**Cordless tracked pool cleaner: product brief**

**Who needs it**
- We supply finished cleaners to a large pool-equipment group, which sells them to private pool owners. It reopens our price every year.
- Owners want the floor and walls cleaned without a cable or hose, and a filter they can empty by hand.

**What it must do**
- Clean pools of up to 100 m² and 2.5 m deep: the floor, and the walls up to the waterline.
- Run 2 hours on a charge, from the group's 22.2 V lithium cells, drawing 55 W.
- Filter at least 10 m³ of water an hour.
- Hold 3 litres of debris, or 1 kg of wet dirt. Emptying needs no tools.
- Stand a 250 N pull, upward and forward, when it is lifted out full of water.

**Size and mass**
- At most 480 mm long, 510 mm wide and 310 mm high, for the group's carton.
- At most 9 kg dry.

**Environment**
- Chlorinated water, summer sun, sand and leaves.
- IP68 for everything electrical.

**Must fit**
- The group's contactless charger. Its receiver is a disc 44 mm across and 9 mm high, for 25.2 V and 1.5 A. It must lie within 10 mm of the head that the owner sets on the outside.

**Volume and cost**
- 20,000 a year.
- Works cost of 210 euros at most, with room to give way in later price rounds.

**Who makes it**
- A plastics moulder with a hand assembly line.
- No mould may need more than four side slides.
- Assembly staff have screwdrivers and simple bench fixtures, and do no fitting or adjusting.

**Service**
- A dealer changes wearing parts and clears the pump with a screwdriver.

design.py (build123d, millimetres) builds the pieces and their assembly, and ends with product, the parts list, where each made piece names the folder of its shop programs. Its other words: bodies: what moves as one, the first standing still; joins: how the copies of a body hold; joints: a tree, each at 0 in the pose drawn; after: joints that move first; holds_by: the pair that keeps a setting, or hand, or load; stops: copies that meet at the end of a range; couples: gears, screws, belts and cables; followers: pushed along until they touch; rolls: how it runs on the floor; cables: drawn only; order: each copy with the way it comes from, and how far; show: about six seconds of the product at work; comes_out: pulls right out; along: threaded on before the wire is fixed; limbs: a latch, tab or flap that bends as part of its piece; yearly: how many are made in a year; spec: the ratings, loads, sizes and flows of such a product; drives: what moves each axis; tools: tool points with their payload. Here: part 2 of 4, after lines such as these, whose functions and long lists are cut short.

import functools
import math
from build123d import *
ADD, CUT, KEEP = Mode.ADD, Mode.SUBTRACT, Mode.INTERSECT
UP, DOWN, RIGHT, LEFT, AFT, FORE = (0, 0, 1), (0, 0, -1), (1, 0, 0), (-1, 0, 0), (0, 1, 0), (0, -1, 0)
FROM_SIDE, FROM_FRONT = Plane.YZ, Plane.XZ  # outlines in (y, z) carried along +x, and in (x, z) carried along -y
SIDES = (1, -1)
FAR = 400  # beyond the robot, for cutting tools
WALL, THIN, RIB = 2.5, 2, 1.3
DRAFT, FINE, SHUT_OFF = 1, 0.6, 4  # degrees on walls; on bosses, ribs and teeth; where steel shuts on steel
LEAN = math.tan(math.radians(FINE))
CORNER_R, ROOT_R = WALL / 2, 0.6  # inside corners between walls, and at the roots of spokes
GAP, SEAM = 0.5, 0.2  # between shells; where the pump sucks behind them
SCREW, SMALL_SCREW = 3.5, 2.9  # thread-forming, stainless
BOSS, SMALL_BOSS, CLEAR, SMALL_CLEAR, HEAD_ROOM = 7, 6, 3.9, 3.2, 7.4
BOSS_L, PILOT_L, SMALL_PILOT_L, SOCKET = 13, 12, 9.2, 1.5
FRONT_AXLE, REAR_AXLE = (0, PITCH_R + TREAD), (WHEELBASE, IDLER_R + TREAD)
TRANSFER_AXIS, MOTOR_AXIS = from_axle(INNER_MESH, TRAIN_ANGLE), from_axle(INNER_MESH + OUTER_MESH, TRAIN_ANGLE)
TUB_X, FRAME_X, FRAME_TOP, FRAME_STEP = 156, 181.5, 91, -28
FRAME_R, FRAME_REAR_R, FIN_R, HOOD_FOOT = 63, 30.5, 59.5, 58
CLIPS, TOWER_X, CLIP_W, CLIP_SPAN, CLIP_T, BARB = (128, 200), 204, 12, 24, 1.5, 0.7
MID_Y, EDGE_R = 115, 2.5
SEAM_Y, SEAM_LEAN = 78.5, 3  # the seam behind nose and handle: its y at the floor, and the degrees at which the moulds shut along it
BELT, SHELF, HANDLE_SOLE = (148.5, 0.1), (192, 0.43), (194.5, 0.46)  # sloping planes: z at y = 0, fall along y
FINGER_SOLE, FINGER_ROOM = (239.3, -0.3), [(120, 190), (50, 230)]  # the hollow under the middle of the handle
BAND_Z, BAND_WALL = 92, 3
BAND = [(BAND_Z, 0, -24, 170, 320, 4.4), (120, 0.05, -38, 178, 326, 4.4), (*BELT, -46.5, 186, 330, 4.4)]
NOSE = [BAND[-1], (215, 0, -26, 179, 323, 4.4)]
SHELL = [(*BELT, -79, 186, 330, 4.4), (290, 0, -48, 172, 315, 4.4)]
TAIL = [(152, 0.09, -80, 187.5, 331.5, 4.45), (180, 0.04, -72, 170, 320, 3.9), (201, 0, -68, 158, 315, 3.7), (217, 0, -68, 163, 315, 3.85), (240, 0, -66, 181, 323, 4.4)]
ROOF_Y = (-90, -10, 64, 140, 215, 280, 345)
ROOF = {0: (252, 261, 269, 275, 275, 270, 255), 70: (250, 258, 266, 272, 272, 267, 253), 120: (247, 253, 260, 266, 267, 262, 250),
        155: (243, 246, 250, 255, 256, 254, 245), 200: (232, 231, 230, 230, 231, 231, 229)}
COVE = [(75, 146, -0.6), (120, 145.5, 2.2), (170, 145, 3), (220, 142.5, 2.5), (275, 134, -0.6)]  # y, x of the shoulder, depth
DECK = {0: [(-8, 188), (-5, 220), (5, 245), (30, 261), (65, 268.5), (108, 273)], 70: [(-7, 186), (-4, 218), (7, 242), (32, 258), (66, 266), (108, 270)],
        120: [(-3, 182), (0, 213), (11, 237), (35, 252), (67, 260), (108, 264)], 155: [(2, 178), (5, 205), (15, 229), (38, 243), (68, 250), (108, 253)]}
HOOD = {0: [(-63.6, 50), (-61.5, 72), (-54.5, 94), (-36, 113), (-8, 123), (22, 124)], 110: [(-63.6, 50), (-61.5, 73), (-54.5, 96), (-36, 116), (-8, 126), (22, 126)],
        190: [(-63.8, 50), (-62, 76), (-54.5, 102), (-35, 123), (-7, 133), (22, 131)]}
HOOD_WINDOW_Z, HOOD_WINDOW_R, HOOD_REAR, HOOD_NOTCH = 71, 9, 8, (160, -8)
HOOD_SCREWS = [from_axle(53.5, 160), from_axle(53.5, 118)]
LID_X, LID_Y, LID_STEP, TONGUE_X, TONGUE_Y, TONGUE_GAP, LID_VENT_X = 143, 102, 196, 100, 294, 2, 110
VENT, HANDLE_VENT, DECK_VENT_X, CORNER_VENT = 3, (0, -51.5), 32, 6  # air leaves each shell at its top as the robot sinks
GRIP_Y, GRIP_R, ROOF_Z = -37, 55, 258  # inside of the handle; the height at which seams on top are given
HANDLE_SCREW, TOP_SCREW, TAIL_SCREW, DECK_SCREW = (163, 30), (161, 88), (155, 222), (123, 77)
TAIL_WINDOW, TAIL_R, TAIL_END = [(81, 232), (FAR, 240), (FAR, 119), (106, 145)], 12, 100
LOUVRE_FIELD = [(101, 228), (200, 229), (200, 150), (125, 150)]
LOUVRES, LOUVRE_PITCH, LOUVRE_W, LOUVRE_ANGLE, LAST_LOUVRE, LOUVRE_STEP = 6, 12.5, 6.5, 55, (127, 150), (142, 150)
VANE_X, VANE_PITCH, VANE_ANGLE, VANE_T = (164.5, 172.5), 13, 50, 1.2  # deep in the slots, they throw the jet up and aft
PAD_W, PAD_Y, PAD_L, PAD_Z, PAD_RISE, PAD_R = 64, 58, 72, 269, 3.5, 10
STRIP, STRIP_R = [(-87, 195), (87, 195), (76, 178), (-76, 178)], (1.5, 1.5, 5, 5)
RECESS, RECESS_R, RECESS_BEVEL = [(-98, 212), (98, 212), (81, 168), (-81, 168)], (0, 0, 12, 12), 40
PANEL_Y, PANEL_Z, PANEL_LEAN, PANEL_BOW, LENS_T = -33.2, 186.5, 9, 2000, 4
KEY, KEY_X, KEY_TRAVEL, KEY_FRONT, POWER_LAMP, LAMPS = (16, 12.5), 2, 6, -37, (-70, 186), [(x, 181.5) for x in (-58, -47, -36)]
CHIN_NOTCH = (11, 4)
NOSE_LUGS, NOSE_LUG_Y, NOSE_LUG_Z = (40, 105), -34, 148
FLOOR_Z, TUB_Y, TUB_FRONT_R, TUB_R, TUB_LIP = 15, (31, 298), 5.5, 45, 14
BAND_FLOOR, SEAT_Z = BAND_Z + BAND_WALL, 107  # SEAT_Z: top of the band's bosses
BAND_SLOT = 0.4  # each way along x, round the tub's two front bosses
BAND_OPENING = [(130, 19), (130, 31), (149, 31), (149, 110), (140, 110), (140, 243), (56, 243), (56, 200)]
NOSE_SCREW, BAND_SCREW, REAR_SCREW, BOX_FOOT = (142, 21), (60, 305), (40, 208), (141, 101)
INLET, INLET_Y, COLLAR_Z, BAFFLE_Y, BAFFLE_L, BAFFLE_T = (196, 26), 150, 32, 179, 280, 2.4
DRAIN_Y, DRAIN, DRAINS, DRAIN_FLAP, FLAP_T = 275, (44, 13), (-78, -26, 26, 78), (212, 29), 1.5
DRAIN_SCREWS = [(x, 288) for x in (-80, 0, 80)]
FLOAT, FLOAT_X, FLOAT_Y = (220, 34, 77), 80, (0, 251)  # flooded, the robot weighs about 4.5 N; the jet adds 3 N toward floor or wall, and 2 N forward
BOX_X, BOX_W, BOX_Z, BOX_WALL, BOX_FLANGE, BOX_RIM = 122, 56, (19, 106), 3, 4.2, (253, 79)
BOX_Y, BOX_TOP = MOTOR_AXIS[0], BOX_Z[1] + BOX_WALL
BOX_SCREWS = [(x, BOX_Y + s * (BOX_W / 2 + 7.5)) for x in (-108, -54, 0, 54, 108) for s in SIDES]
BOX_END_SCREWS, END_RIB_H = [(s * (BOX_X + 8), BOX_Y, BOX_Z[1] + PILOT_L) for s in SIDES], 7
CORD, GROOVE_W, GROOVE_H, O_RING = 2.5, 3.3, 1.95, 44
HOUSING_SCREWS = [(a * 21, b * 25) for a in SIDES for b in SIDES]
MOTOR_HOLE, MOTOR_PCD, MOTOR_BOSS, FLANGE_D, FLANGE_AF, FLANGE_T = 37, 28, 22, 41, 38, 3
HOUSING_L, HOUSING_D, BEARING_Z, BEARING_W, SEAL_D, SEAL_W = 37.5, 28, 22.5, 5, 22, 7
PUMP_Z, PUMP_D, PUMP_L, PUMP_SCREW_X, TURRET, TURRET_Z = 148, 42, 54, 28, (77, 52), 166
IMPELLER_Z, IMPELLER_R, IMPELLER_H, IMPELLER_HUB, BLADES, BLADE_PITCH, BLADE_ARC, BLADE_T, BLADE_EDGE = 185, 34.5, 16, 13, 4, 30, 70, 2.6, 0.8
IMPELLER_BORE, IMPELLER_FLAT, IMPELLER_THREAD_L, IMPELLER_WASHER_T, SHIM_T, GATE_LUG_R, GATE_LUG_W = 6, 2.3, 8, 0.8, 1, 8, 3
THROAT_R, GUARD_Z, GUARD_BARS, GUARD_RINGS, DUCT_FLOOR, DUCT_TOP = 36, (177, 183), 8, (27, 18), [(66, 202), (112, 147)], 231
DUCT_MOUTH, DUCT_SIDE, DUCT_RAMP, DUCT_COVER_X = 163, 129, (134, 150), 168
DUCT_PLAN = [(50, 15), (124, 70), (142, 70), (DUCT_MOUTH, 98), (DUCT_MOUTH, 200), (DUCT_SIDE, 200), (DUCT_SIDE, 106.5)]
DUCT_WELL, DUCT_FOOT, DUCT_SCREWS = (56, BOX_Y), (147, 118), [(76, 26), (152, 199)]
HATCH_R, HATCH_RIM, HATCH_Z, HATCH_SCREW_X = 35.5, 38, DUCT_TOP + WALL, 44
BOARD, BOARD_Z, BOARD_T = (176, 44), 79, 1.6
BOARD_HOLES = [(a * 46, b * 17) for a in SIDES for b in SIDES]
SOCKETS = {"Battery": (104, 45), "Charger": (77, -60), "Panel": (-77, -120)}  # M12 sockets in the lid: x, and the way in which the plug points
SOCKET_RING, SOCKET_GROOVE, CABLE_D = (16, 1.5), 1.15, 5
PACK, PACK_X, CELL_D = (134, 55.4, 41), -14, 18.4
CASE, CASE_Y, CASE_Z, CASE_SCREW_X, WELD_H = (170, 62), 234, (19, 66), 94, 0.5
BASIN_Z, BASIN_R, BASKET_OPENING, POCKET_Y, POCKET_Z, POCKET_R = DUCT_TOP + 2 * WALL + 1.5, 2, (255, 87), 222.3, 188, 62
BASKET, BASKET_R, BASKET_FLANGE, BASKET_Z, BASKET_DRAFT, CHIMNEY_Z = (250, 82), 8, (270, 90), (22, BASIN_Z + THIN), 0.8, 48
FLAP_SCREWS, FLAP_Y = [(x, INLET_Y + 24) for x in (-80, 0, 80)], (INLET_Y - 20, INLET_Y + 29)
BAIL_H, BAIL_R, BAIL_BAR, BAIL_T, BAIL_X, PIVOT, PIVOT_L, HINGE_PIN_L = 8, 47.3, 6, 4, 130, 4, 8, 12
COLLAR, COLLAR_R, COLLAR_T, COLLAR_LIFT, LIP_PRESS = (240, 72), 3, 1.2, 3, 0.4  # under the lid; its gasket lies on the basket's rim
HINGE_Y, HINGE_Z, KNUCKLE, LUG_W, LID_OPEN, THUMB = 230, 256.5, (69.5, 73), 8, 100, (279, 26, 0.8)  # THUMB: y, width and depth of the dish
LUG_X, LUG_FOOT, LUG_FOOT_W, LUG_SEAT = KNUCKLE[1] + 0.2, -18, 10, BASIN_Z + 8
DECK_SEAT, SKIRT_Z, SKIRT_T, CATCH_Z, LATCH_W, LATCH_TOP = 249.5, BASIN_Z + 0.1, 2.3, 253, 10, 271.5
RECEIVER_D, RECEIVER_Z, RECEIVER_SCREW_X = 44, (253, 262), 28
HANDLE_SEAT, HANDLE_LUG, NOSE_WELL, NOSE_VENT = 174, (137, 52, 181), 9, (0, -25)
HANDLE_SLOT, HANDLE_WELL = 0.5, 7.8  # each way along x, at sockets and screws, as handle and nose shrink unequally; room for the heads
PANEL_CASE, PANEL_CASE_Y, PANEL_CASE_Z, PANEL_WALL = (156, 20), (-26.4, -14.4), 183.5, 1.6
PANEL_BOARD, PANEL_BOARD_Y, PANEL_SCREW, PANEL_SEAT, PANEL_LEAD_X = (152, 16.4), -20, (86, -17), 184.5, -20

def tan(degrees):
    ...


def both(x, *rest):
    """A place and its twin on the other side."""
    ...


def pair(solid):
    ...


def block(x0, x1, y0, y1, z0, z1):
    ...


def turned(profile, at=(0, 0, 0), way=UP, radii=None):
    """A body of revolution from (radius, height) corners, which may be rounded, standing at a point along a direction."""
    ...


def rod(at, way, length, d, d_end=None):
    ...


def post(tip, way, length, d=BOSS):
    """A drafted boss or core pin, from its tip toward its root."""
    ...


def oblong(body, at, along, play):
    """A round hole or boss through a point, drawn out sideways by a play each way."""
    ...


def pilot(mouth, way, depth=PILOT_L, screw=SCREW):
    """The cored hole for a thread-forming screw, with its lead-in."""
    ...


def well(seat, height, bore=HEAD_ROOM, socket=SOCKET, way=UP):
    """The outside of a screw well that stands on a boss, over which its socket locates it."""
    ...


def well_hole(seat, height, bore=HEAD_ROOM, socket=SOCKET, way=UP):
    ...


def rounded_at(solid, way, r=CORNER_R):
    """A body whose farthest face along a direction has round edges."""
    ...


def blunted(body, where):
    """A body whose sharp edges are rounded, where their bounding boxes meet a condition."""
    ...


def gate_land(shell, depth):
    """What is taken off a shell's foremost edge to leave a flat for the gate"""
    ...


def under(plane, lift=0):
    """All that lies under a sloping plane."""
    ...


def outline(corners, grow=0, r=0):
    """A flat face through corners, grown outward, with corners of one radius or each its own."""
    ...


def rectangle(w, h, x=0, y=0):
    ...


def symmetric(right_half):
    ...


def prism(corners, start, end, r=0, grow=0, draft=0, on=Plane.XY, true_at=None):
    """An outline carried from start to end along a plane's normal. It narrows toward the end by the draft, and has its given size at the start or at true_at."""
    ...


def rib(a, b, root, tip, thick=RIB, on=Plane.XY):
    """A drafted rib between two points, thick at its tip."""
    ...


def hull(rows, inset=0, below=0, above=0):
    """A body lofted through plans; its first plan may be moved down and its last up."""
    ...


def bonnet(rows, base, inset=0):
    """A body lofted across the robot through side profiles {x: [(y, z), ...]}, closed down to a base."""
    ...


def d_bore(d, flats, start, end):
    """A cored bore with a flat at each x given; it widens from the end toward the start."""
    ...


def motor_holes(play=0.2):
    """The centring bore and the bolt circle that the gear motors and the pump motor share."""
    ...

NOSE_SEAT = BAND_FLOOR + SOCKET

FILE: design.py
BAFFLE = symmetric([(0.6, -14), (BAFFLE_T / 2, -5), (BAFFLE_T / 2 + BARB, -WALL - 0.1), (BAFFLE_T / 2, -WALL - 0.1), (BAFFLE_T / 2, 0), (4, 0), (4, 2)])  # barbed under the floor


def make_baffle():
    with BuildPart() as baffle:  # hangs behind the inlet
        with BuildSketch(FROM_SIDE):
            Polygon(*BAFFLE, align=None)
        extrude(amount=BAFFLE_L / 2, both=True)
    return baffle.part


DRAIN_FLAP_HOLES = [(x, DRAIN_FLAP[1] / 2 - 6) for x, _ in DRAIN_SCREWS]
DRAIN_FLAP_Y = DRAIN_SCREWS[0][1] - DRAIN_FLAP_HOLES[0][1]
INLET_FLAP = (INLET[0] + 18, FLAP_Y[1] - FLAP_Y[0])
INLET_FLAP_HOLES = [(x, y - sum(FLAP_Y) / 2) for x, y in FLAP_SCREWS]
FLAP_R = 4


def flap(size, holes):
    with BuildPart() as sheet:
        with BuildSketch():
            RectangleRounded(*size, FLAP_R)
            with Locations(*holes):
                Circle(SMALL_CLEAR / 2, mode=CUT)
        extrude(amount=FLAP_T)
    return sheet.part


def make_drain_flap():
    return flap(DRAIN_FLAP, DRAIN_FLAP_HOLES)


def make_inlet_flap():
    return flap(INLET_FLAP, INLET_FLAP_HOLES)


BAND_BOSSES = [*both(*REAR_SCREW), *both(*DUCT_FOOT), *[at for y in FLOAT_Y for at in both(FLOAT_X, y)]]


def make_band():
    with BuildPart() as band:
        add(hull(BAND))
        add(rounded_at(hull(BAND, BAND_WALL, -BAND_WALL, 1), DOWN, BAND_WALL), mode=CUT)
        add([post((*at, SEAT_Z), DOWN, SEAT_Z - BAND_FLOOR + 1) for at in BAND_BOSSES])
        chin_y = BAND[-1][2]
        chin_z = BELT[0] - BELT[1] * chin_y
        add([prism(symmetric(BAND_OPENING), BAND_Z - 1, BAND_FLOOR + 1, 3), *[pilot((*at, SEAT_Z), DOWN, PILOT_L + 1) for at in BAND_BOSSES],
             *[oblong(rod(at, UP, BAND_WALL + 2, BOSS + 0.5), at, RIGHT, BAND_SLOT) for at in both(*NOSE_SCREW, BAND_Z - 1)], *[rod(at, UP, BAND_WALL + 2, CLEAR) for at in both(*BAND_SCREW, BAND_Z - 1)],
             *[prism(rectangle(*DRAIN, x, TUB_Y[1] - 11), BAND_Z - 1, BAND_FLOOR + 1, 5) for x in DRAINS],
             prism(rectangle(CHIN_NOTCH[0], 2 * CHIN_NOTCH[1], 0, chin_z), -chin_y - 8, -chin_y + 2, 1.5, on=FROM_FRONT)], mode=CUT)
    return band.part


def make_float():
    seat = SEAT_Z - BAND_FLOOR
    with BuildPart() as foam:
        with BuildSketch():
            RectangleRounded(*FLOAT[:2], 16)
        extrude(amount=FLOAT[2], taper=DRAFT)
        fillet(foam.edges().group_by(Axis.Z)[-1], 3)
        add([hole for at in both(FLOAT_X, 0, seat) for hole in (post(at, UP, FLOAT[2], 13), post(at, DOWN, seat, BOSS + 0.2))], mode=CUT)
    return foam.part


def hood_window(grow=0):
    half, lean = TUB_X - GAP, HOOD_WINDOW_R * tan(SHUT_OFF)  # the moulds shut along its leaning sides
    return prism(symmetric([(half + lean, HOOD_WINDOW_Z - 2 * HOOD_WINDOW_R), (half - lean, HOOD_WINDOW_Z)]), 0, FAR, (0, HOOD_WINDOW_R, HOOD_WINDOW_R, 0), grow, on=FROM_FRONT)


HOOD_BOSS_X = FRAME_X - WALL


def make_hood():
    with BuildPart() as room:
        add(bonnet(HOOD, 30, WALL))
        for y, z in HOOD_SCREWS:
            out = (Vector(y, z) - Vector(FRONT_AXLE)).normalized() * 12
            add([*pair(post((HOOD_BOSS_X, y, z), LEFT, BOSS_L + 1)), *pair(rib((y, z), (y + out.X, z + out.Y), HOOD_BOSS_X - BOSS_L - 1, HOOD_BOSS_X - 0.5, 1.8, FROM_SIDE))], mode=CUT)
    with BuildPart() as hood:
        add(bonnet(HOOD, 40) & block(-FRAME_X, FRAME_X, -FAR, HOOD_REAR, HOOD_FOOT, FAR))
        add(room.part, mode=CUT)
        add([hull(BAND, -GAP), hood_window(), *[rod(at, UP, 40, 7) for at in both(*HOOD_NOTCH, 121)], *[pilot((s * HOOD_BOSS_X, *at), (-s, 0, 0)) for at in HOOD_SCREWS for s in SIDES]], mode=CUT)
        add(gate_land(hood.part, 0.15), mode=CUT)
    return hood.part


# ---- Nose and control panel

def ahead_of_seam(shift=0):
    """All that lies in front of the leaning seam between nose or handle and the top frame."""
    return prism([(-FAR, 0), (SEAM_Y + shift, 0), (SEAM_Y + shift - FAR * tan(SEAM_LEAN), FAR), (-FAR, FAR)], -FAR, FAR, on=FROM_SIDE)


def ahead_of_panel(depth=0):
    """All that lies in front of the control strip's bowed, leaning face."""
    half = 130
    bow = depth + half * half / 2 / PANEL_BOW
    face = Face(Wire([Edge.make_three_point_arc((-half, bow), (0, depth), (half, bow)), *Wire.make_polygon([(half, bow), (half, -40), (-half, -40), (-half, bow)], close=False).edges()]))
    leaning = Plane((0, PANEL_Y, PANEL_Z), RIGHT, (0, tan(PANEL_LEAN), 1))
    return Solid.extrude(leaning.offset(-40) * face, leaning.z_dir * 80)


def through_front(corners, r, grow=0):
    return prism(corners, 0, 80, r, grow, on=FROM_FRONT)


def nose_body(inset=0):
    """The nose and its sloping shelf, with the recess for the control strip."""
    recess = prism(RECESS, 45, 26, RECESS_R, inset / 2, RECESS_BEVEL, FROM_FRONT, -PANEL_Y - inset) & ahead_of_panel(inset)
    body = hull(NOSE, 1.04 * inset, inset) & under(SHELF, -1.09 * inset)
    return (blunted(body & ahead_of_seam(WALL), lambda box: box.max.Z > PANEL_Z) if inset else body) - recess


HANDLE_FOOT = HEAD_ROOM + 2 * THIN


def handle_slot(body, x):
    return oblong(body, (x, 0, 0), RIGHT, HANDLE_SLOT)


def make_nose():
    wells, feet, seats = both(*NOSE_SCREW, NOSE_SEAT), both(*HANDLE_SCREW, HANDLE_SEAT), both(*PANEL_SCREW, PANEL_SEAT)
    lugs = [rib((s * x, -50), (s * x, NOSE_LUG_Y), 190, NOSE_LUG_Z, 1.5) for x in NOSE_LUGS for s in SIDES]
    (foot_x, foot_y), boss_z = HANDLE_SCREW, HANDLE_SEAT - BOSS_L - 1
    with BuildPart() as room:
        add(nose_body(WALL))
        add([*lugs, *[post(at, UP, 20, SMALL_BOSS) for at in seats]], mode=CUT)
        add([*[handle_slot(post((x, y, z - WALL), UP, 16, HANDLE_FOOT + 2 * THIN), x) for x, y, z in feet], *[post((x, y, boss_z), UP, BOSS_L) for x, y, _ in feet]], mode=CUT)  # sockets for the handle's feet
        add([web for end in ((FAR / 2, foot_y), (foot_x, foot_y - 24), (foot_x, foot_y + 24), NOSE_SCREW) for web in pair(rib(HANDLE_SCREW, end, 200, boss_z + 1, 1.5))], mode=CUT)
    with BuildPart() as nose:
        add(nose_body() & ahead_of_seam(-SEAM / 2))
        add(gate_land(nose.part, 0.6), mode=CUT)
        add(room.part, mode=CUT)
        add([*[well(seat, 100, NOSE_WELL) & under(SHELF, -1) for seat in wells], *[post(at, DOWN, 20) - under(SHELF, -1) for at in both(*HANDLE_LUG)]])
        add([lug & hull(BAND, BAND_WALL + 0.25, -BAND_WALL, 1) for lug in lugs])  # they pass the handle's pull to the band
        land = prism([(LID_X - 3.7, 0), (LID_X + 9, 0), (LID_X + 9, SEAM_Y), (LID_X + 7, SEAM_Y), (LID_X + 7, 2), (LID_X - 3, 2)], 150, 200) & under(HANDLE_SOLE) & ahead_of_seam(-SEAM / 2)
        add(pair(land - under(SHELF, -1)))  # the handle stands on it, and it shuts the gap there
        add([through_front(STRIP, STRIP_R) & ahead_of_panel(WALL + 1), prism(symmetric([(60, 2), (128, 8), (128, FAR / 4)]), 150, 215, 6)], mode=CUT)
        add([*[well_hole(seat, 100, NOSE_WELL) for seat in wells], *[handle_slot(post(at, UP, 16, HANDLE_FOOT + 0.25), at[0]) for at in feet], rod((*NOSE_VENT, 198), UP, 8, VENT),
             *[pilot(at, DOWN) for at in (*feet, *both(*HANDLE_LUG))], *[pilot(at, UP, 11, SMALL_SCREW) for at in seats]], mode=CUT)
    return nose.part


KEY_SLOT = rectangle(KEY[0] + KEY_TRAVEL, KEY[1] + 0.4, KEY_X - KEY_TRAVEL / 2, PANEL_Z)


def make_lens():
    behind = WALL + 0.1
    with BuildPart() as lens:
        add((through_front(STRIP, STRIP_R, 2) & ahead_of_panel(LENS_T)) - ahead_of_panel(behind))  # flange
        add((through_front(STRIP, STRIP_R, -0.2) & ahead_of_panel(behind + 0.5)) - ahead_of_panel())
        add([post((x, PANEL_CASE_Y[0], STRIP[-1][1] + 1), FORE, 4.2, 3) for x in (-66, -26, 26, 66)])  # stand on the case
        add([through_front(KEY_SLOT, 2.5), rod((POWER_LAMP[0], 0, POWER_LAMP[1]), FORE, 80, 5) & ahead_of_panel(0.4)], mode=CUT)
    return lens.part


KEY_BACK, KEY_RING, KEY_RING_SEAT, MAGNET = PANEL_CASE_Y[0] - 0.2, (5, 2), 1.3, (5, 6)


def make_slider():
    with BuildPart() as slider:
        add(prism(rectangle(KEY[0] + 2 * KEY_TRAVEL + 4, KEY[1] + 3, KEY_X, PANEL_Z), -KEY_BACK, -KEY_FRONT, 2, draft=DRAFT, on=FROM_FRONT) - ahead_of_panel(LENS_T + 0.2))  # covers the slot
        add(prism(rectangle(*KEY, KEY_X, PANEL_Z), -KEY_BACK + 1, -KEY_FRONT, 2.5, draft=FINE, on=FROM_FRONT))
        add([rod((KEY_X + x, KEY_FRONT - 0.5, PANEL_Z - KEY[1] / 2), UP, KEY[1], 1.8) for x in (-3.5, 0, 3.5)], mode=CUT)  # finger grooves
        back = (KEY_X, KEY_BACK, PANEL_Z)
        add([prism(rectangle(KEY[0] - 2, KEY[1] - 2, KEY_X, PANEL_Z), -KEY_BACK, KEY_RING_SEAT - KEY_BACK, 1.5, on=FROM_FRONT), rod(back, FORE, MAGNET[1] + 0.2, MAGNET[0] + 0.28, MAGNET[0] + 0.15),
             *[prism(rectangle(1.6, KEY[1] - 4, KEY_X + s * 5.6, PANEL_Z), -KEY_BACK, -KEY_FRONT - 2.5, 0.6, draft=FINE, on=FROM_FRONT) for s in SIDES]], mode=CUT)
    return slider.part


def panel_room(front, inset):
    return prism(rectangle(*PANEL_CASE, 0, PANEL_CASE_Z), -PANEL_CASE_Y[1], -front, 3, -inset, FINE, FROM_FRONT)


def make_panel_case():
    (front, back), (screw_x, screw_y) = PANEL_CASE_Y, PANEL_SCREW
    with BuildPart() as case:  # clear, so that the lamps shine through
        ear = prism(rectangle(14, THIN, screw_x - 1.5, PANEL_SEAT - THIN / 2), -back, -screw_y + 6, draft=FINE, on=FROM_FRONT)
        slot = prism(rectangle(SMALL_CLEAR, 20, screw_x, screw_y + 10 - SMALL_CLEAR / 2), PANEL_SEAT - 5, PANEL_SEAT + 5, 1.5)
        add([panel_room(front, 0), *pair(ear - slot)])
        add([panel_room(PANEL_BOARD_Y - BOARD_T, PANEL_WALL), panel_room(front + PANEL_WALL, PANEL_WALL + 1)], mode=CUT)
    return case.part


def make_panel_board():
    with BuildPart() as board:
        with BuildSketch():
            RectangleRounded(*PANEL_BOARD, 1.5)
        extrude(amount=BOARD_T)
    return board.part


def make_potting():
    with BuildPart() as resin:
        add(panel_room(PANEL_BOARD_Y, PANEL_WALL))
        add(rod((PANEL_LEAD_X, 0, PANEL_CASE_Z), FORE, 40, CABLE_D + 0.2), mode=CUT)
    return resin.part


# ---- Handle, top frame, tail panels, deck and lid

@functools.cache
def roof(inset=0):
    return bonnet({x: list(zip(ROOF_Y, heights)) for x, heights in ROOF.items()}, 80, inset)


@functools.cache
def upper_body(inset=0):
    """The one skin from which handle and top frame are cut."""
    body = (hull(SHELL, inset, inset) & roof(1.05 * inset)).solid()
    return body if inset else body.fillet(EDGE_R, [edge for edge in body.edges() if edge.bounding_box().min.Z > DUCT_TOP])


def on_roof(x, y):
    """The point of the roof there, and its normal."""
    return roof().find_intersection_points(Axis((x, y, FAR), DOWN))[0]


def coves(inset=0):
    """They leave a shoulder on each side of the lid, and run out at both ends."""
    sections = []
    for y, x, depth in COVE:
        points = [on_roof(x + out, y)[0] + Vector(0, 0, rise - 1.05 * inset) for out, rise in ((-0.5 - inset / 2, 0.6), (5.5 - inset / 2, -depth), (15, -0.6 * depth), (27, 0.6))]
        corners = [points[-1], points[-1] + Vector(0, 0, 20), points[0] + Vector(0, 0, 10), points[0]]
        sections.append(Wire([Edge.make_spline(points, parameters=[0, 1, 2, 3]), *Wire.make_polygon(corners, close=False).edges()]))
    return pair(Solid.make_loft(sections))


def grip(grow=0, bottom=150):
    """The opening inside the handle, in which the deck lies."""
    return prism([(-LID_X, GRIP_Y), (LID_X, GRIP_Y), (LID_X, FAR), (-LID_X, FAR)], 290, bottom, (GRIP_R, GRIP_R, 0, 0), grow, DRAFT, true_at=ROOF_Z)


LINER_SEATS, LINER_T, HANDLE_RIBS = both(136, -25, 224), 2.2, [(24, -50), (68, -49.5), (108, -46)]


def sole(lift=0):
    """All that lies under the handle, whose middle is hollowed to leave 25 for the fingers."""
    return under(HANDLE_SOLE, lift) + (under(FINGER_SOLE, lift) & prism([(x, z + lift) for x, z in symmetric(FINGER_ROOM)], 0, 80, on=FROM_FRONT))


def handle_body(inset=0):
    return (upper_body(inset) & ahead_of_seam(-SEAM / 2 - inset)) - grip(SEAM + inset, 100)


def handle_lug(start, end, grow=0, draft=-FINE):
    """It reaches in under the deck, for the second screw of each side."""
    x, y, _ = HANDLE_LUG
    return prism(rectangle(HANDLE_FOOT + 2, HANDLE_FOOT, x + 1 - HANDLE_SLOT, y), start, end, (5, 0, 0, 5), grow, draft)


def make_handle():
    feet, lugs, (foot_x, foot_y) = both(*HANDLE_SCREW, HANDLE_SEAT), both(*HANDLE_LUG), HANDLE_SCREW
    with BuildPart() as room:
        add(blunted(handle_body(WALL), lambda box: box.max.Z > DUCT_TOP))
        add([*[post(at, UP, 40) for at in LINER_SEATS], *pair(rib((foot_x, foot_y - 16), (foot_x, SEAM_Y), 270, 160, 1.5))], mode=CUT)
        add([rib((x, front), (x, -25), 270, 210, 1.5) for at, front in HANDLE_RIBS for x in (at, -at)], mode=CUT)  # the air passes in front of these
        add([web for a, b in (((-9, 8), (6.5, -6)), ((-12, -11), (10, 14))) for web in pair(rib(Vector(LINER_SEATS[0][:2]) + a, Vector(LINER_SEATS[0][:2]) + b, 270, LINER_SEATS[0][2] + 3, 1.5))], mode=CUT)
    with BuildPart() as handle:
        add(handle_body() - sole(LINER_T))
        add(gate_land(handle.part, 0.4), mode=CUT)
        add(room.part, mode=CUT)
        add([*[well(at, 80, socket=0) & roof(1) for at in feet], *pair(handle_lug(HANDLE_LUG[2] + 10, HANDLE_LUG[2] - SOCKET))])  # each foot stands in a socket of the nose, on the line of the pull
        add([*[well_hole(at, 90, HANDLE_WELL, 0) for at in feet], *[handle_slot(rod(at, UP, WALL, CLEAR), at[0]) for at in feet], *[handle_slot(well_hole(at, 11), at[0]) for at in lugs],
             *[pilot(at, UP, 22) for at in LINER_SEATS], rod((*HANDLE_VENT, 250), UP, 10, VENT)], mode=CUT)
    return handle.part


def make_handle_liner():
    with BuildPart() as liner:  # closes the handle from below
        add((hull(SHELL, 0.3) & sole(LINER_T) & ahead_of_seam(-GAP)) - grip(GAP, 100))
        add([well(at, 40, socket=0, way=DOWN) for at in LINER_SEATS])
        add([sole(), *[well_hole(at, 40, socket=0, way=DOWN) for at in LINER_SEATS], *[rod(at, UP, 40, HANDLE_FOOT + 1) for at in both(*HANDLE_SCREW, HANDLE_SEAT)],
             *[rod(at, UP, 20, 2 * VENT) for at in both(45, -47, 215)]], mode=CUT)  # the water comes in here
        add(gate_land(liner.part, 0.4), mode=CUT)
    return liner.part


def basin(grow=0):
    """The T-shaped hollow in the top frame that deck and lid close, with the pocket into which the lid's tail swings."""
    rear = TONGUE_Y + TONGUE_GAP + GAP
    corners = symmetric([(LID_X + GAP, 0), (LID_X + GAP, LID_STEP + GAP), (TONGUE_X + TONGUE_GAP, LID_STEP + GAP), (TONGUE_X + TONGUE_GAP, rear)])
    floor = [(-10, BASIN_Z), (POCKET_Y - (BASIN_Z - POCKET_Z) * tan(DRAFT), BASIN_Z), (POCKET_Y, POCKET_Z), (rear + 1, POCKET_Z), (rear + 1, FAR), (-10, FAR)]
    radii = (BASIN_R, BASIN_R, BASIN_R + grow, BASIN_R)
    return prism(corners, 290, POCKET_Z - 5, radii + radii[::-1], grow, DRAFT, true_at=ROOF_Z) & prism(floor, -FAR, FAR, (0, 3, 2, POCKET_R, 0, 0), grow, on=FROM_SIDE)


def corner_vents():
    return pair(prism(rectangle(CORNER_VENT + 1, CORNER_VENT + 1, TONGUE_X + TONGUE_GAP + CORNER_VENT / 2, LID_STEP + GAP + CORNER_VENT / 2), 280, 264, 1, draft=DRAFT, true_at=268))


def tail_window(grow=0, start=TAIL_END):
    return prism(TAIL_WINDOW, FAR / 2, start, (TAIL_R, 0, 0, TAIL_R), grow, FINE, FROM_SIDE, 182)


TAIL_SEAT, TAIL_PILOT_L, REAR_WELL = 232, 16, 11
TOP_WELLS = [*[(at, HEAD_ROOM) for at in (*both(*TOP_SCREW, DUCT_TOP + WALL), *both(*TAIL_SCREW, TAIL_SEAT))], *[(at, REAR_WELL) for at in both(*REAR_SCREW, SEAT_Z)]]


def lug_socket(start, end, grow, draft):
    return prism(rectangle(LUG_W, LUG_FOOT_W, LUG_X + LUG_W / 2, HINGE_Y + LUG_FOOT), start, end, 0, grow, draft)


def make_top_frame():
    with BuildPart() as room:
        add(blunted(upper_body(WALL) - basin(WALL), lambda box: box.min.Z > BASIN_Z))
        add([*coves(WALL), *[well(at, 280 - at[2], socket=0) for at, bore in TOP_WELLS if bore == HEAD_ROOM]], mode=CUT)
    with BuildPart() as frame:
        add(upper_body() - ahead_of_seam(SEAM / 2) - blunted(basin(), lambda box: box.max.Z < ROOF_Z) - coves())
        add(room.part, mode=CUT)
        add([*[post(at, DOWN, DECK_SEAT - BASIN_Z + 1) for at in both(*DECK_SCREW, DECK_SEAT)], *pair(lug_socket(LUG_SEAT, BASIN_Z - 1, 1.6, -FINE)),
             *[well(at, BASIN_Z - SEAT_Z - 1, REAR_WELL) for at in both(*REAR_SCREW, SEAT_Z)]])
        add([*pair((tail_window() - hull(SHELL, WALL + 1)).solid()), *[well_hole(at, 280 - at[2], bore, SOCKET * (bore == REAR_WELL)) for at, bore in TOP_WELLS],
             prism(rectangle(*BASKET_OPENING, 0, INLET_Y), BASIN_Z - 5, BASIN_Z + 1, BASKET_R + WALL), *[pilot(at, DOWN, PILOT_L + 0.5) for at in both(*DECK_SCREW, DECK_SEAT)],
             rod((0, BOX_Y, BASIN_Z - 5), UP, 6, 2 * (HATCH_RIM + GAP)), rod((0, HINGE_Y, POCKET_Z - 4), UP, 5, VENT + 1), *corner_vents(),
             *pair(lug_socket(BASIN_Z - WALL - 1, LUG_SEAT + 1, 0.1, -FINE))], mode=CUT)
    return frame.part


def slant(point, z):
    """(y, z) on the line through a point that leans as the louvres do."""
    return point[0] + (z - point[1]) / tan(LOUVRE_ANGLE), z


def scoop(inset=0):
    """The waist, which begins with a step behind the louvres."""
    zone = prism([slant(LOUVRE_STEP, 110), slant(LOUVRE_STEP, 250), (FAR, 250), (FAR, 110)], FAR / 2, TAIL_END + 8 - inset, 0, inset, 3, FROM_SIDE, 182)
    between = prism([(0, TAIL[0][0] + 0.5), (FAR, TAIL[0][0] + 0.5 - FAR * TAIL[0][1]), (FAR, TAIL[-1][0] - 0.5), (0, TAIL[-1][0] - 0.5)], 0, FAR, on=FROM_SIDE)
    return (zone & between) - hull(TAIL, 1.15 * inset)


def field_front(z, ahead=0):
    """(y, z) on the front edge of the louvres."""
    (top_y, top_z), (foot_y, foot_z) = LOUVRE_FIELD[0], LOUVRE_FIELD[-1]
    return top_y + (foot_y - top_y) * (z - top_z) / (foot_z - top_z) - ahead, z


def louvre_foot(k):
    return LAST_LOUVRE[0] - k * LOUVRE_PITCH / math.sin(math.radians(LOUVRE_ANGLE)), LAST_LOUVRE[1]


def louvre(k, width=LOUVRE_W):
    """The corners (y, z) of the slot that is k from the last."""
    with BuildSketch() as slot:
        with Locations(louvre_foot(k)):
            Rectangle(FAR, width, rotation=LOUVRE_ANGLE)
        add(outline(LOUVRE_FIELD[::-1]), mode=KEEP)
    return [((edge @ 0).X, (edge @ 0).Y) for edge in slot.wire().order_edges()]


def vanes(k):
    """A slot's vanes, and all that lies outboard of the zigzag through them."""
    along = Vector(AFT).rotate(Axis.X, LOUVRE_ANGLE)
    plane = Plane((0, *louvre_foot(k)), along, along.cross(Vector(RIGHT)))
    ends = sorted(plane.to_local_coords(Vector(0, *at)).X for at in louvre(k))
    (inner, outer), run, half = VANE_X, (VANE_X[1] - VANE_X[0]) * tan(VANE_ANGLE), VANE_T / 2 / math.sin(math.radians(VANE_ANGLE))
    feet = [ends[-3] + 1.5 + n * VANE_PITCH for n in range(int((ends[-2] - ends[-3] - 3 - run) // VANE_PITCH) + 1)]
    zigzag = [(-FAR, inner if feet else outer), *[at for u in feet for at in ((u, inner), (u + run, outer))], (FAR, outer), (FAR, FAR), (-FAR, FAR)]
    *blades, outboard_of = [prism(corners, -LOUVRE_PITCH / 2, LOUVRE_PITCH / 2, on=plane) for corners in (*[[(u, inner - half), (u + run, outer - half), (u + run, outer + half), (u, inner + half)] for u in feet], zigzag)]
    return blades, outboard_of


def louvre_passage(k):
    """A slot widens both ways from its vanes."""
    blades, outboard_of = vanes(k)
    mouth, throat = (prism(louvre(k), start, end, draft=FINE, on=FROM_SIDE, true_at=at) for start, end, at in ((190, DUCT_MOUTH, 180), (DUCT_MOUTH - 4, VANE_X[1] + 1, VANE_X[1] + 1)))
    passage = (mouth & outboard_of) + (throat - outboard_of)
    return passage - blades if blades else passage


def grille():
    """The deep frame and bars of the louvres, which reach in to the duct's mouth."""
    top, foot = DUCT_TOP - SEAM, DUCT_FLOOR[-1][1]
    frame = prism([field_front(top, WALL), slant(DUCT_RAMP, top), slant(DUCT_RAMP, foot), field_front(foot, WALL)], 186, DUCT_MOUTH - 4, 1, draft=FINE, on=FROM_SIDE)
    hollows = [prism(louvre(k + 0.5, LOUVRE_PITCH - LOUVRE_W - 2 * RIB), DUCT_MOUTH - 4, 186, draft=FINE, on=FROM_SIDE, true_at=VANE_X[0]) for k in range(LOUVRES - 1)]
    return frame - prism(rectangle(2 * DUCT_MOUTH, 2 * FAR), DUCT_TOP, foot - 1, grow=SEAM, draft=DRAFT) - hollows


TAIL_HOOKS = [(183.1, 99, 170), (179.2, 87, 212)]  # on the wall's face at the panel's front edge


@functools.cache
def make_right_tail():
    seat = (*TAIL_SCREW, TAIL_SEAT)
    with BuildPart() as room:
        add(hull(SHELL, WALL) - scoop(WALL))
        add([grille(), post(seat, DOWN, 33), *[prism(rectangle(10, 8, y - 1, z), x - 5, x, draft=-DRAFT, on=FROM_SIDE) for x, y, z in TAIL_HOOKS]], mode=CUT)
    with BuildPart() as tail:
        add((hull(SHELL) & tail_window(-SEAM, TAIL_END + SEAM)) - scoop())
        add(room.part, mode=CUT)
        add([prism(rectangle(6, 7, y - 0.5, z), x - 4.9, x - 3.1, on=FROM_SIDE) for x, y, z in TAIL_HOOKS])
        add([louvre_passage(k) for k in range(LOUVRES)], mode=CUT)
        add(pilot(seat, DOWN, TAIL_PILOT_L), mode=CUT)
    return tail.part


def make_left_tail():
    with BuildPart() as tail:
        add(mirror(make_right_tail(), Plane.YZ, mode=Mode.PRIVATE))
    return tail.part


PAD_PLANE = Plane((0, PAD_Y, PAD_Z), RIGHT, (0, -tan(PAD_RISE), 1))
DECK_WELL = 9


def deck_body(inset=0):
    """The deck with the raised pad for the charger's magnetic head, which runs out into it at the rear."""
    pad = prism(rectangle(PAD_W, PAD_L, 0, 5), -inset, -14, PAD_R, -inset, -18, PAD_PLANE)
    return bonnet(DECK, 160 - inset, inset) + rounded_at(pad, UP, CORNER_R if inset else EDGE_R)

def behind_deck(shift=0):
    y = LID_Y - GAP + shift
    return prism([(y + 0.5, SKIRT_Z), (y - 0.1, 290), (FAR, 290), (FAR, SKIRT_Z)], -FAR, FAR, on=FROM_SIDE)


def latch_groove(grow=0):
    sides = prism(rectangle(LATCH_W + 1, 4, 0, LID_Y), CATCH_Z + grow, SKIRT_Z - 1, grow=grow, draft=-SHUT_OFF)
    return sides & prism(rectangle(2 * LATCH_W, 6, 0, LID_Y + 1.9), CATCH_Z + 1, SKIRT_Z - 2, grow=grow, draft=-FINE)


def deck_vent():
    return prism(rectangle(2 * VENT, 2 * VENT + 2, DECK_VENT_X, LID_Y - GAP), 280, 266, 1, draft=DRAFT, true_at=270)


def skirt_corners(grow=0):
    """The skirt's ends lean in, to clear the basin's round corners"""
    foot, top = LID_X - CORNER_R, SKIRT_Z + CORNER_R / tan(SHUT_OFF)
    return pair(prism([(foot, SKIRT_Z), (FAR, SKIRT_Z), (FAR, top), (LID_X, top)], -FAR, 2 * SKIRT_T - LID_Y, grow=grow, on=FROM_FRONT))


def make_deck():
    seats = both(*DECK_SCREW, DECK_SEAT)
    with BuildPart() as room:
        add(blunted(deck_body(WALL) - behind_deck(-SKIRT_T), lambda box: box.min.Y > LID_Y - 2 * SKIRT_T and box.min.Z > SKIRT_Z + WALL and box.size.X > LID_X))  # the skirt shuts the pump off from the lid's seams
        add([well(at, 30, DECK_WELL) for at in seats], mode=CUT)
    with BuildPart() as deck:
        add((deck_body() & grip()) - under(SHELF, 0.1))
        add(room.part, mode=CUT)
        add([behind_deck(), block(-FAR, FAR, LID_Y - 1, FAR, 0, SKIRT_Z), latch_groove(), deck_vent(), *skirt_corners(), *[well_hole(at, 30, DECK_WELL) for at in seats]], mode=CUT)
        with BuildSketch(PAD_PLANE.offset(-0.4)):
            with Locations((0, 5)):
                RectangleRounded(40, 44, 8)
        extrude(amount=WALL, mode=CUT)
        with BuildSketch(PAD_PLANE):
            Circle(10)
        extrude(amount=-0.8, mode=CUT)
    return deck.part


LID_FRONT, COLLAR_FOOT = LID_Y + 0.3, BASKET_Z[1] + COLLAR_LIFT


def latch_sides(grow=0):
    """The latch tapers toward its barb."""
    return prism(rectangle(LATCH_W, 20, 0, LID_FRONT), 240, 290, grow=grow, draft=-SHUT_OFF, true_at=(CATCH_Z + LATCH_TOP) / 2)


def make_lid():
    front, (thumb_y, thumb_w, thumb_deep) = LID_FRONT, THUMB
    with BuildPart() as room:
        add(roof(WALL))
        collar = prism(rectangle(*COLLAR, 0, INLET_Y), COLLAR_FOOT, 290, COLLAR_R, 0, -FINE) - prism(rectangle(*COLLAR, 0, INLET_Y), COLLAR_FOOT, 290, COLLAR_R, -COLLAR_T, FINE)
        collar -= prism(rectangle(VENT, FAR, 0, INLET_Y), COLLAR_FOOT, 290, draft=FINE)  # a slit in front and behind, up to the roof, lets the air out
        knuckle = prism([(HINGE_Y - 5, HINGE_Z - 5), (HINGE_Y + 5, HINGE_Z - 5), (HINGE_Y + 45, 275), (HINGE_Y + 45, 280), (HINGE_Y - 30, 280)], KNUCKLE[0] - 1, KNUCKLE[1] + 1, (4, 4, 0, 0, 0), on=FROM_SIDE)
        knuckle &= prism(rectangle(KNUCKLE[1] - KNUCKLE[0] - 0.3, FAR, sum(KNUCKLE) / 2, HINGE_Y), HINGE_Z - 6, 281, draft=-FINE)
        keepers = [rib((s * (BAIL_X - WALL), INLET_Y + y - 7), (s * (BAIL_X - WALL), INLET_Y + y + 7), 280, BASKET_Z[1] + 0.3, 1.6) for y in (-24, 24) for s in SIDES]  # they keep the basket's flange on its seat
        add([collar, *keepers, *pair(knuckle), *[rib((s * (LID_X - 4), front + 6), (s * (LID_X - 4), front + 20), 280, BASIN_Z, 1.6) for s in SIDES],
             *[rib((x, INLET_Y + COLLAR[1] / 2 + 4), (x, TONGUE_Y - 6), 280, 263) for x in (-30, 30)]], mode=CUT)
    with BuildPart() as lid:  # a thumb on its tail tips it open, with about 30 N
        add(roof() & prism(symmetric([(LID_X, front), (LID_X, LID_STEP), (TONGUE_X, LID_STEP), (TONGUE_X, TONGUE_Y)]), 200, 290, 1.5))
        add(room.part, mode=CUT)
        catch = CATCH_Z + 0.1
        latch = [(front, LATCH_TOP), (front - 0.25, catch), (front - 0.5 - BARB, catch - 1), (front - 0.5 - BARB, catch - 1.5), (front + 0.3, catch - 4.5), (front + 1.3, catch - 4.5), (front + 1.9, LATCH_TOP)]
        add(prism(latch, -LATCH_W, LATCH_W, on=FROM_SIDE) & latch_sides())
        add([*[prism(rectangle(14, 5, x, front), 250, 290, 1.5) for x in (LID_VENT_X, -LID_VENT_X)], *pair(rod((KNUCKLE[0] - 1, HINGE_Y, HINGE_Z), RIGHT, 6, PIVOT + 0.2, PIVOT + 0.33))], mode=CUT)
        spot, normal = on_roof(0, thumb_y)
        dish_r = thumb_w ** 2 / 8 / thumb_deep
        with Locations(spot + normal * (dish_r - thumb_deep)):
            Sphere(dish_r, rotation=(90, 0, 0), mode=CUT)  # the thumb's dish
    return lid.part


def make_lid_gasket():
    grip_z, leg = COLLAR_LIFT + 3.5, 1.2
    section = [(-0.1, COLLAR_LIFT), (-0.1, grip_z), (leg, grip_z), (leg + 0.1, COLLAR_LIFT), (5, 0.3), (4.5, -LIP_PRESS), (leg - 0.2, COLLAR_LIFT - leg),
               (-COLLAR_T - leg - 0.1, COLLAR_LIFT - leg), (-COLLAR_T - leg, grip_z), (0.1 - COLLAR_T, grip_z), (0.1 - COLLAR_T, COLLAR_LIFT)]
    with BuildPart() as gasket:  # grips the lid's collar; the suction presses its lip onto the basket's rim
        with BuildSketch(Plane((0, COLLAR[1] / 2, 0), AFT, RIGHT)):
            Polygon(*section[::-1], align=None)
        sweep(path=outline(rectangle(*COLLAR), r=COLLAR_R).outer_wire())
    return gasket.part


def make_hinge_block():
    half, seat, catch = LUG_FOOT_W / 2, LUG_SEAT - HINGE_Z, BASIN_Z - WALL - 0.1 - HINGE_Z
    leg = [(half + 1.5, seat + 2), (half + 1.5, seat), (half, seat), (half, catch), (half + BARB, catch), (half + BARB, catch - 0.6), (half - 0.5, catch - 3), (half - 1.5, catch - 3), (half - 1.7, seat - 1)]
    corners = [(-4.2, 4.2), (4.2, 4.2), (4.2, -4.2), *[(LUG_FOOT + y, z) for y, z in symmetric(leg)[:-1]], (LUG_FOOT - half - 1.5, seat + 6)]
    with BuildPart() as hinge:  # snaps into the top frame; own z is the pin's axis
        add(prism(corners, 0, LUG_W, (4, 4, 4, *[0] * (len(corners) - 3)), draft=FINE))
        add([rod((0, 0, 0), UP, LUG_W, PIVOT - 0.09, PIVOT), prism([(LUG_FOOT - 4, seat + 2.4), (LUG_FOOT + 5.5, seat + 4.2), (-4.4, -3.6), (-4.4, 1.2), (LUG_FOOT - 4, seat + 4.6)], 0, LUG_W, 0.8, draft=-FINE)], mode=CUT)
    return hinge.part



def box_room(grow=0, past=1):
    return prism(rectangle(2 * BOX_X - 5.6, BOX_W - 2 * BOX_WALL, 0, BOX_Y), BOX_Z[1] + past, BOX_Z[0] + BOX_WALL - grow, 2.3, grow, FINE, true_at=BOX_Z[1])


def seal_line(grow=0):
    """The face inside the middle of the box's seal."""
    return outline(rectangle(2 * BOX_X + 1.2, BOX_W + 0.8, 0, BOX_Y), grow, 5.5)


def end_ears():
    """They carry a screw at the middle of each end of the seal."""
    with BuildSketch() as ears:
        with Locations((0, BOX_Y)):
            RectangleRounded(2 * BOX_END_SCREWS[0][0] + 14, 20, 7)
    return ears.sketch


def make_motor_box():
    (bottom, top), under_rim = BOX_Z, BOX_Z[1] - BOX_FLANGE
    studs = [((s * (BOX_X + BOSS_L), BOX_Y + y, MOTOR_AXIS[1] + z), (-s, 0, 0)) for y, z in HOUSING_SCREWS for s in SIDES]
    with BuildPart() as box:
        for z in (bottom, under_rim):  # the ends stand square for the seal housings
            with BuildSketch(Plane.XY.offset(z)):
                with Locations((0, BOX_Y)):
                    RectangleRounded(2 * BOX_X, BOX_W - 2 * (top - z) * LEAN, 1.5)
        loft(ruled=True)
        with BuildSketch(Plane.XY.offset(under_rim)):
            with Locations((0, BOX_Y)):
                RectangleRounded(*BOX_RIM, 5)
            add(end_ears())
            for x, y in both(*BOX_FOOT):
                SlotCenterPoint((x - math.copysign(11, x), y - 2.5), (x, y), 11)
            with Locations(*both(*BOX_FOOT)):
                Circle(CLEAR / 2, mode=CUT)
        extrude(amount=BOX_FLANGE)
        add([*[post(tip, way, BOSS_L + 1) for tip, way in studs], *[post((*at, top - BOSS_L), UP, BOSS_L - 1) for at in BOX_SCREWS], *[post(at, DOWN, PILOT_L + 1) for at in BOX_END_SCREWS]])
        add(pair(prism([(BOX_X, under_rim), (FAR, under_rim), (FAR, under_rim + (FAR - BOX_X) * LEAN)], -BOX_Y - BOX_W / 2, BOX_W / 2 - BOX_Y, on=FROM_FRONT)), mode=CUT)  # draft under the ears
        with BuildPart(mode=CUT):
            add(rounded_at(box_room(), DOWN))
            add([rib((x, BOX_Y + s * (BOX_W / 2 - 7.5)), (x, BOX_Y + s * BOX_W), bottom, BOARD_Z - 4, 1.4) for x in (-75, -25, 25, 75) for s in SIDES], mode=CUT)
        with BuildSketch(Plane.XY.offset(top)):
            add(seal_line(GROOVE_W / 2))
            add(seal_line(-GROOVE_W / 2), mode=CUT)
        extrude(amount=GROOVE_H, dir=DOWN, mode=CUT)
        add([*pair(rod((BOX_X - 5, *MOTOR_AXIS), RIGHT, 5, MOTOR_HOLE - 0.12, MOTOR_HOLE)), *[pilot(tip, way) for tip, way in studs], *[pilot((*at, top), DOWN, PILOT_L - 0.5) for at in BOX_SCREWS],
             *[pilot(at, DOWN, PILOT_L + 1) for at in BOX_END_SCREWS]], mode=CUT)
    return box.part


def make_box_seal():
    path = seal_line().outer_wire()
    with BuildPart() as seal:
        with BuildSketch(Plane(path @ 0, z_dir=path % 0)):
            Circle(CORD / 2)
        sweep(path=path)
    return seal.part


def turret(inset=0):
    return prism(rectangle(*TURRET, 0, BOX_Y), BOX_Z[1] + (-1 if inset else 1), TURRET_Z - inset, 14, -inset, FINE, true_at=BOX_TOP)


PUMP_SEAT, PUMP_SEAL_Z, DUCT_SEAT = PUMP_Z + FLANGE_T, TURRET_Z - SEAL_W - 0.4, BOX_TOP + PILOT_L


def make_box_lid():
    top, posts = BOX_Z[1], [(x, BOX_Y + y, BOARD_Z + BOARD_T) for x, y in BOARD_HOLES]
    seats, bosses = both(PUMP_SCREW_X, BOX_Y, PUMP_SEAT), both(*DUCT_WELL, DUCT_SEAT)
    with BuildPart() as lid:
        with BuildSketch(Plane.XY.offset(top)):
            with Locations((0, BOX_Y)):
                RectangleRounded(*BOX_RIM, 5)
            add(end_ears())
            with Locations(*BOX_SCREWS):
                Circle(CLEAR / 2, mode=CUT)
            with Locations(*[(x, BOX_Y) for x, _ in SOCKETS.values()]):
                Circle(8.1, mode=CUT)  # M12 sockets on their M16 threads
        extrude(amount=BOX_WALL)
        with BuildSketch(Plane.XY.offset(top)):  # the lip that centres it
            add(seal_line(-3.7))
            add(seal_line(-5.1), mode=CUT)
            Rectangle(TURRET[0] + 4, FAR, mode=CUT)
        extrude(amount=2, dir=DOWN)
        add(rounded_at(turret(), UP, 1.5 * BOX_WALL))
        fillet(lid.faces().filter_by_position(Axis.Z, BOX_TOP - 0.01, BOX_TOP + 0.01)[0].inner_wires().sort_by(SortBy.LENGTH)[-1].edges(), BOX_WALL / 2)
        add(rounded_at(turret(BOX_WALL), UP, BOX_WALL / 2), mode=CUT)
        add([*[post(at, UP, top - at[2] + 1, SMALL_BOSS) for at in posts], *[post(at, UP, TURRET_Z - PUMP_SEAT - 1) for at in seats], *[post(at, DOWN, PILOT_L + 1) for at in bosses],
             post((0, BOX_Y, PUMP_SEAL_Z - WALL), UP, SEAL_W + WALL - 1, SEAL_D + 2 * WALL), *[post((x, y, z + WALL), DOWN, PILOT_L + WALL - 1, HEAD_ROOM + 2 * THIN) for x, y, z in BOX_END_SCREWS],
             *pair(rib((BOX_X + 2.5, BOX_Y - BOX_W / 2 - 6), (BOX_X + 2.5, BOX_Y + BOX_W / 2 + 6), top + 1, BOX_TOP + END_RIB_H, THIN))])
        r = MOTOR_BOSS / 2
        add(turned([(r - THIN, -WALL), (r - THIN + 0.1, -WALL - SPIGOT_L), (r - 0.3, -WALL - SPIGOT_L), (r, -WALL - SPIGOT_L + 0.3), (r, -WALL - 1.3), (r + 0.1, -WALL)], (0, BOX_Y, PUMP_SEAL_Z)))  # centres the motor on the seal
        seal = turned([(0, -WALL), (6, -WALL), (6, 0), (SEAL_D / 2 - 0.07, 0), (SEAL_D / 2, SEAL_W - 0.1), (SEAL_D / 2 + 0.5, SEAL_W + 0.4), (0, SEAL_W + 0.4)], (0, BOX_Y, PUMP_SEAL_Z))  # 8 x 22 x 7
        add([seal, *[pilot(at, UP, 22, SMALL_SCREW) for at in posts], *[pilot(at, UP) for at in seats], *[pilot(at, DOWN) for at in bosses],
             *[hole for at in BOX_END_SCREWS for hole in (post(at, DOWN, PILOT_L, BOSS + 0.3), rod(at, UP, WALL, CLEAR))]], mode=CUT)
    return lid.part


PUMP_FLANGE, PUMP_PLAY, SPIGOT_L = (68, 43), 0.04, 4.5


def make_pump_flange():
    r, top = (MOTOR_BOSS + PUMP_PLAY) / 2, FLANGE_T + SPIGOT_L
    with BuildPart() as flange:  # one bore takes the motor's boss from below and the spigot of the seal's seat from above
        with BuildSketch():
            RectangleRounded(*PUMP_FLANGE, 11)
            add(motor_holes(PUMP_PLAY), mode=CUT)
            with Locations(*both(PUMP_SCREW_X, 0)):
                Circle(CLEAR / 2, mode=CUT)
        extrude(amount=FLANGE_T)
        with PolarLocations(0, 4):
            add(prism(rectangle(4, 9, r + 0.5), FLANGE_T, top, draft=DRAFT))
        add(turned([(0, 0), (r + 0.3, 0), (r, 0.3), (r, top - 1.7), (r + 0.4, top), (0, top)]), mode=CUT)
    return flange.part


def make_main_board():
    with BuildPart() as board:
        with BuildSketch():
            RectangleRounded(*BOARD, 2)
            with Locations(*BOARD_HOLES):
                Circle(SMALL_CLEAR / 2, mode=CUT)
        extrude(amount=BOARD_T)
    return board.part


def helicoid(arc, inner, outer, low, high, taper=0):
    """A piece of a left-handed screw surface about z, low to high thick, centred on +x at half the impeller's height. Each face falls away by the taper toward both edges."""
    sections = []
    for turn in (arc * k / 6 for k in range(-3, 4)):
        z, fall = IMPELLER_H / 2 - BLADE_PITCH * turn / 360, taper * (2 * turn / arc) ** 2
        bottom, top = z + low + fall, z + high - fall
        sections.append(Wire.make_polygon([(inner, 0, bottom), (outer, 0, bottom), (outer, 0, top), (inner, 0, top)]).rotate(Axis.Z, turn))
    return Solid.make_loft(sections)


def make_impeller():
    with BuildPart() as impeller:  # turned anticlockwise from above, it lifts the water and drag tightens its screw
        add(post((0, 0, IMPELLER_H), DOWN, IMPELLER_H, IMPELLER_HUB))
        with PolarLocations(0, BLADES):
            add(helicoid(BLADE_ARC, IMPELLER_HUB / 2 - 1.5, IMPELLER_R, -BLADE_T / 2, BLADE_T / 2, (BLADE_T - BLADE_EDGE) / 2))  # a foil's section
        lug = prism(rectangle(GATE_LUG_W + 1, GATE_LUG_W, GATE_LUG_R - 0.5), IMPELLER_H, WALL, (0, CORNER_R, CORNER_R, 0), draft=-DRAFT)
        with PolarLocations(0, 2, 90):  # one lug takes the gate clear of the washer, and the other balances it
            add(lug - helicoid(BLADE_ARC, IMPELLER_HUB / 2 - 2, IMPELLER_R, -IMPELLER_H, 0))
        add(d_bore(IMPELLER_BORE, [IMPELLER_FLAT], 0, IMPELLER_H), mode=CUT)
    return impeller.part


def duct_bed(inset=0):
    """All that lies over the duct's floor: high over the impeller, deep in its two arms, which ramp up behind the louvres."""
    low = DUCT_FLOOR[-1][1]
    floor = prism(symmetric([*DUCT_FLOOR, (FAR, low), (FAR, FAR)]), -FAR, 0, (8, 8, 0, 0, 0, 0, 8, 8), -inset, on=FROM_FRONT)
    return floor & prism([(0, 0), slant(DUCT_RAMP, 0), slant(DUCT_RAMP, FAR), (0, FAR)], -FAR, FAR, grow=-inset, on=FROM_SIDE)


def duct_body(inset=0, past=0):
    radii = (20, 8, 6, 5.5, 0, 0, 4)
    return prism(symmetric(DUCT_PLAN), DUCT_TOP + past, DUCT_FLOOR[-1][1] - 1, radii + radii[::-1], -inset, DRAFT, true_at=DUCT_TOP) & duct_bed(inset)


def duct_mouths(grow=0, past=1):
    """Notches in the end walls, which meet the frames of the louvres."""
    top, low = DUCT_TOP + 1, DUCT_FLOOR[-1][1] - 1
    return pair(prism([field_front(top, grow), (FAR, top), (FAR, low), field_front(low, grow)], DUCT_MOUTH - 5, DUCT_MOUTH + past, on=FROM_SIDE) & duct_bed(WALL - grow))


DUCT_WELLS = [*[(at, DUCT_FLOOR[0][1] + 1 - DUCT_SEAT) for at in both(*DUCT_WELL, DUCT_SEAT)], *[(at, DUCT_FLOOR[1][1] + 1 - SEAT_Z) for at in both(*DUCT_FOOT, SEAT_Z)]]
DUCT_EARS, DUCT_BORE = [at for screw in DUCT_SCREWS for at in both(*screw)], 8.5


def duct_ears():
    with BuildSketch() as ears:
        for (x, y), (to_x, to_y) in zip(DUCT_SCREWS, ((-6, 8), (0, -12))):
            for s in SIDES:
                SlotCenterPoint((s * (x + to_x / 2), y + to_y / 2), (s * x, y), 11)
    return ears.sketch


def make_duct():
    (low, high), floor, centre = GUARD_Z, DUCT_FLOOR[0][1], (0, BOX_Y)
    with BuildPart() as duct:
        add(duct_body())
        extrude(Pos(0, 0, DUCT_TOP) * duct_ears(), amount=WALL, dir=DOWN)
        add(post((*centre, low), UP, floor - low + 1, 2 * (THROAT_R + WALL)))
        fillet(duct.edges().filter_by(GeomType.CIRCLE).filter_by_position(Axis.Z, floor - 0.01, floor + 0.01).sort_by(SortBy.LENGTH)[-1], CORNER_R)
        add([*[well(at, height, DUCT_BORE) for at, height in DUCT_WELLS], *[post((*at, DUCT_TOP - BOSS_L), UP, BOSS_L - 1) for at in DUCT_EARS]])
        throat = turned([(0, low), (THROAT_R + 1, low), (THROAT_R - 0.1, (low + high) / 2), (THROAT_R + 0.15, floor), (THROAT_R + 1.5, floor + WALL), (0, floor + WALL)], (*centre, 0))
        add([blunted(duct_body(WALL, 1), lambda box: box.min.Z < DUCT_TOP), *duct_mouths(), throat, *[well_hole(at, height + WALL, DUCT_BORE) for at, height in DUCT_WELLS], *[pilot((*at, DUCT_TOP), DOWN, PILOT_L - 0.5) for at in DUCT_EARS]], mode=CUT)
        with BuildSketch(Plane((*centre, low + 0.5))):  # finger guard, with no gap over 9, and inlet vanes
            for r in GUARD_RINGS:
                Circle(r + 0.7)
                Circle(r - 0.7, mode=CUT)
            Circle(9)
            Circle(7, mode=CUT)
            with PolarLocations(THROAT_R / 2 + 4.6, GUARD_BARS):
                Rectangle(THROAT_R - 6, 1.8)
        extrude(amount=high - low - 1)
    return duct.part


def make_duct_cover():
    front, rear, end = DUCT_PLAN[0], DUCT_PLAN[-1], slant(DUCT_RAMP, DUCT_TOP)[0]
    corners = symmetric([*DUCT_PLAN[:2], (DUCT_COVER_X, DUCT_PLAN[1][1]), (DUCT_COVER_X, end), (DUCT_SIDE, end), rear])
    seats, hatch_seats = both(*TOP_SCREW, HATCH_Z), both(HATCH_SCREW_X, BOX_Y, HATCH_Z)
    with BuildPart() as cover:
        with BuildSketch(Plane.XY.offset(DUCT_TOP)):
            add(outline(corners, r=(20, 8, 1, 1, 1, 4, 4, 1, 1, 1, 8, 20)))
            add(duct_ears())
            with Locations(*DUCT_EARS):
                Circle(CLEAR / 2, mode=CUT)
            with Locations((0, BOX_Y)):
                Circle(HATCH_R, mode=CUT)
        extrude(amount=WALL, dir=UP)
        lips = [((-40, front[1] + 3.6), (40, front[1] + 3.6)), ((-120, rear[1] - 3.6), (120, rear[1] - 3.6)), *[((s * (DUCT_SIDE + 3.6), 115), (s * (DUCT_SIDE + 3.6), 175)) for s in SIDES]]
        add([*[post((x, y, z - BOSS_L - 1), UP, BOSS_L) for x, y, z in seats], *[post((x, y, z - SMALL_PILOT_L - 1), UP, SMALL_PILOT_L, SMALL_BOSS) for x, y, z in hatch_seats],
             *[rib(a, b, DUCT_TOP + 1, DUCT_TOP - 3, 1.5) for a, b in lips]])
        add([*[pilot(at, DOWN) for at in seats], *[pilot(at, DOWN, SMALL_PILOT_L, SMALL_SCREW) for at in hatch_seats]], mode=CUT)
    return cover.part


def deflector(inset=0):
    """The cone over the impeller that turns the jet toward the louvres."""
    return rod((0, BOX_Y, DUCT_TOP - 16 + inset), UP, 19 + inset / 2, 14 - inset, 50 - inset / 2)


RECEIVER_SEATS = both(RECEIVER_SCREW_X, PAD_Y, RECEIVER_Z[0] + 1)


def make_hatch():
    with BuildPart() as hatch:  # with the deck off, two screws open it to clear or change the impeller; it holds the charging receiver under the pad
        with BuildSketch(Plane((0, BOX_Y, HATCH_Z))):
            Circle(HATCH_RIM)
            SlotCenterToCenter(2 * HATCH_SCREW_X, 8)
            with Locations(*both(HATCH_SCREW_X, 0)):
                Circle(SMALL_CLEAR / 2, mode=CUT)
        extrude(amount=THIN)
        with BuildSketch(Plane((0, BOX_Y, HATCH_Z))):
            Circle(HATCH_R - SEAM)
        extrude(amount=-WALL)
        add(rounded_at(rod((0, BOX_Y, HATCH_Z), DOWN, WALL, 2 * (HATCH_R - SEAM - 1.4)), UP, THIN / 2), mode=CUT)
        add([deflector(), *[post(at, DOWN, at[2] - HATCH_Z - 1, SMALL_BOSS) for at in RECEIVER_SEATS]])
        add([deflector(THIN), *[pilot(at, DOWN, at[2] - HATCH_Z - THIN, SMALL_SCREW) for at in RECEIVER_SEATS]], mode=CUT)
    return hatch.part


# ---- Battery case

def case_body(inset=0, past=0):
    return prism(rectangle(*CASE), CASE_Z[1] + past, CASE_Z[0] + inset, 5, -inset, FINE, true_at=CASE_Z[1])


def make_battery_case():
    end = PACK_X + PACK[0] / 2 + 1.3
    with BuildPart() as case:
        add(rounded_at(case_body(past=-WELD_H), DOWN, CORNER_R + WALL))
        add(rounded_at(case_body(WALL, 1), DOWN), mode=CUT)
        add(rib((end, -CASE[1] / 2 + 2), (end, CASE[1] / 2 - 2), CASE_Z[0] + 2, CASE_Z[0] + 22))  # holds the pack
    return case.part
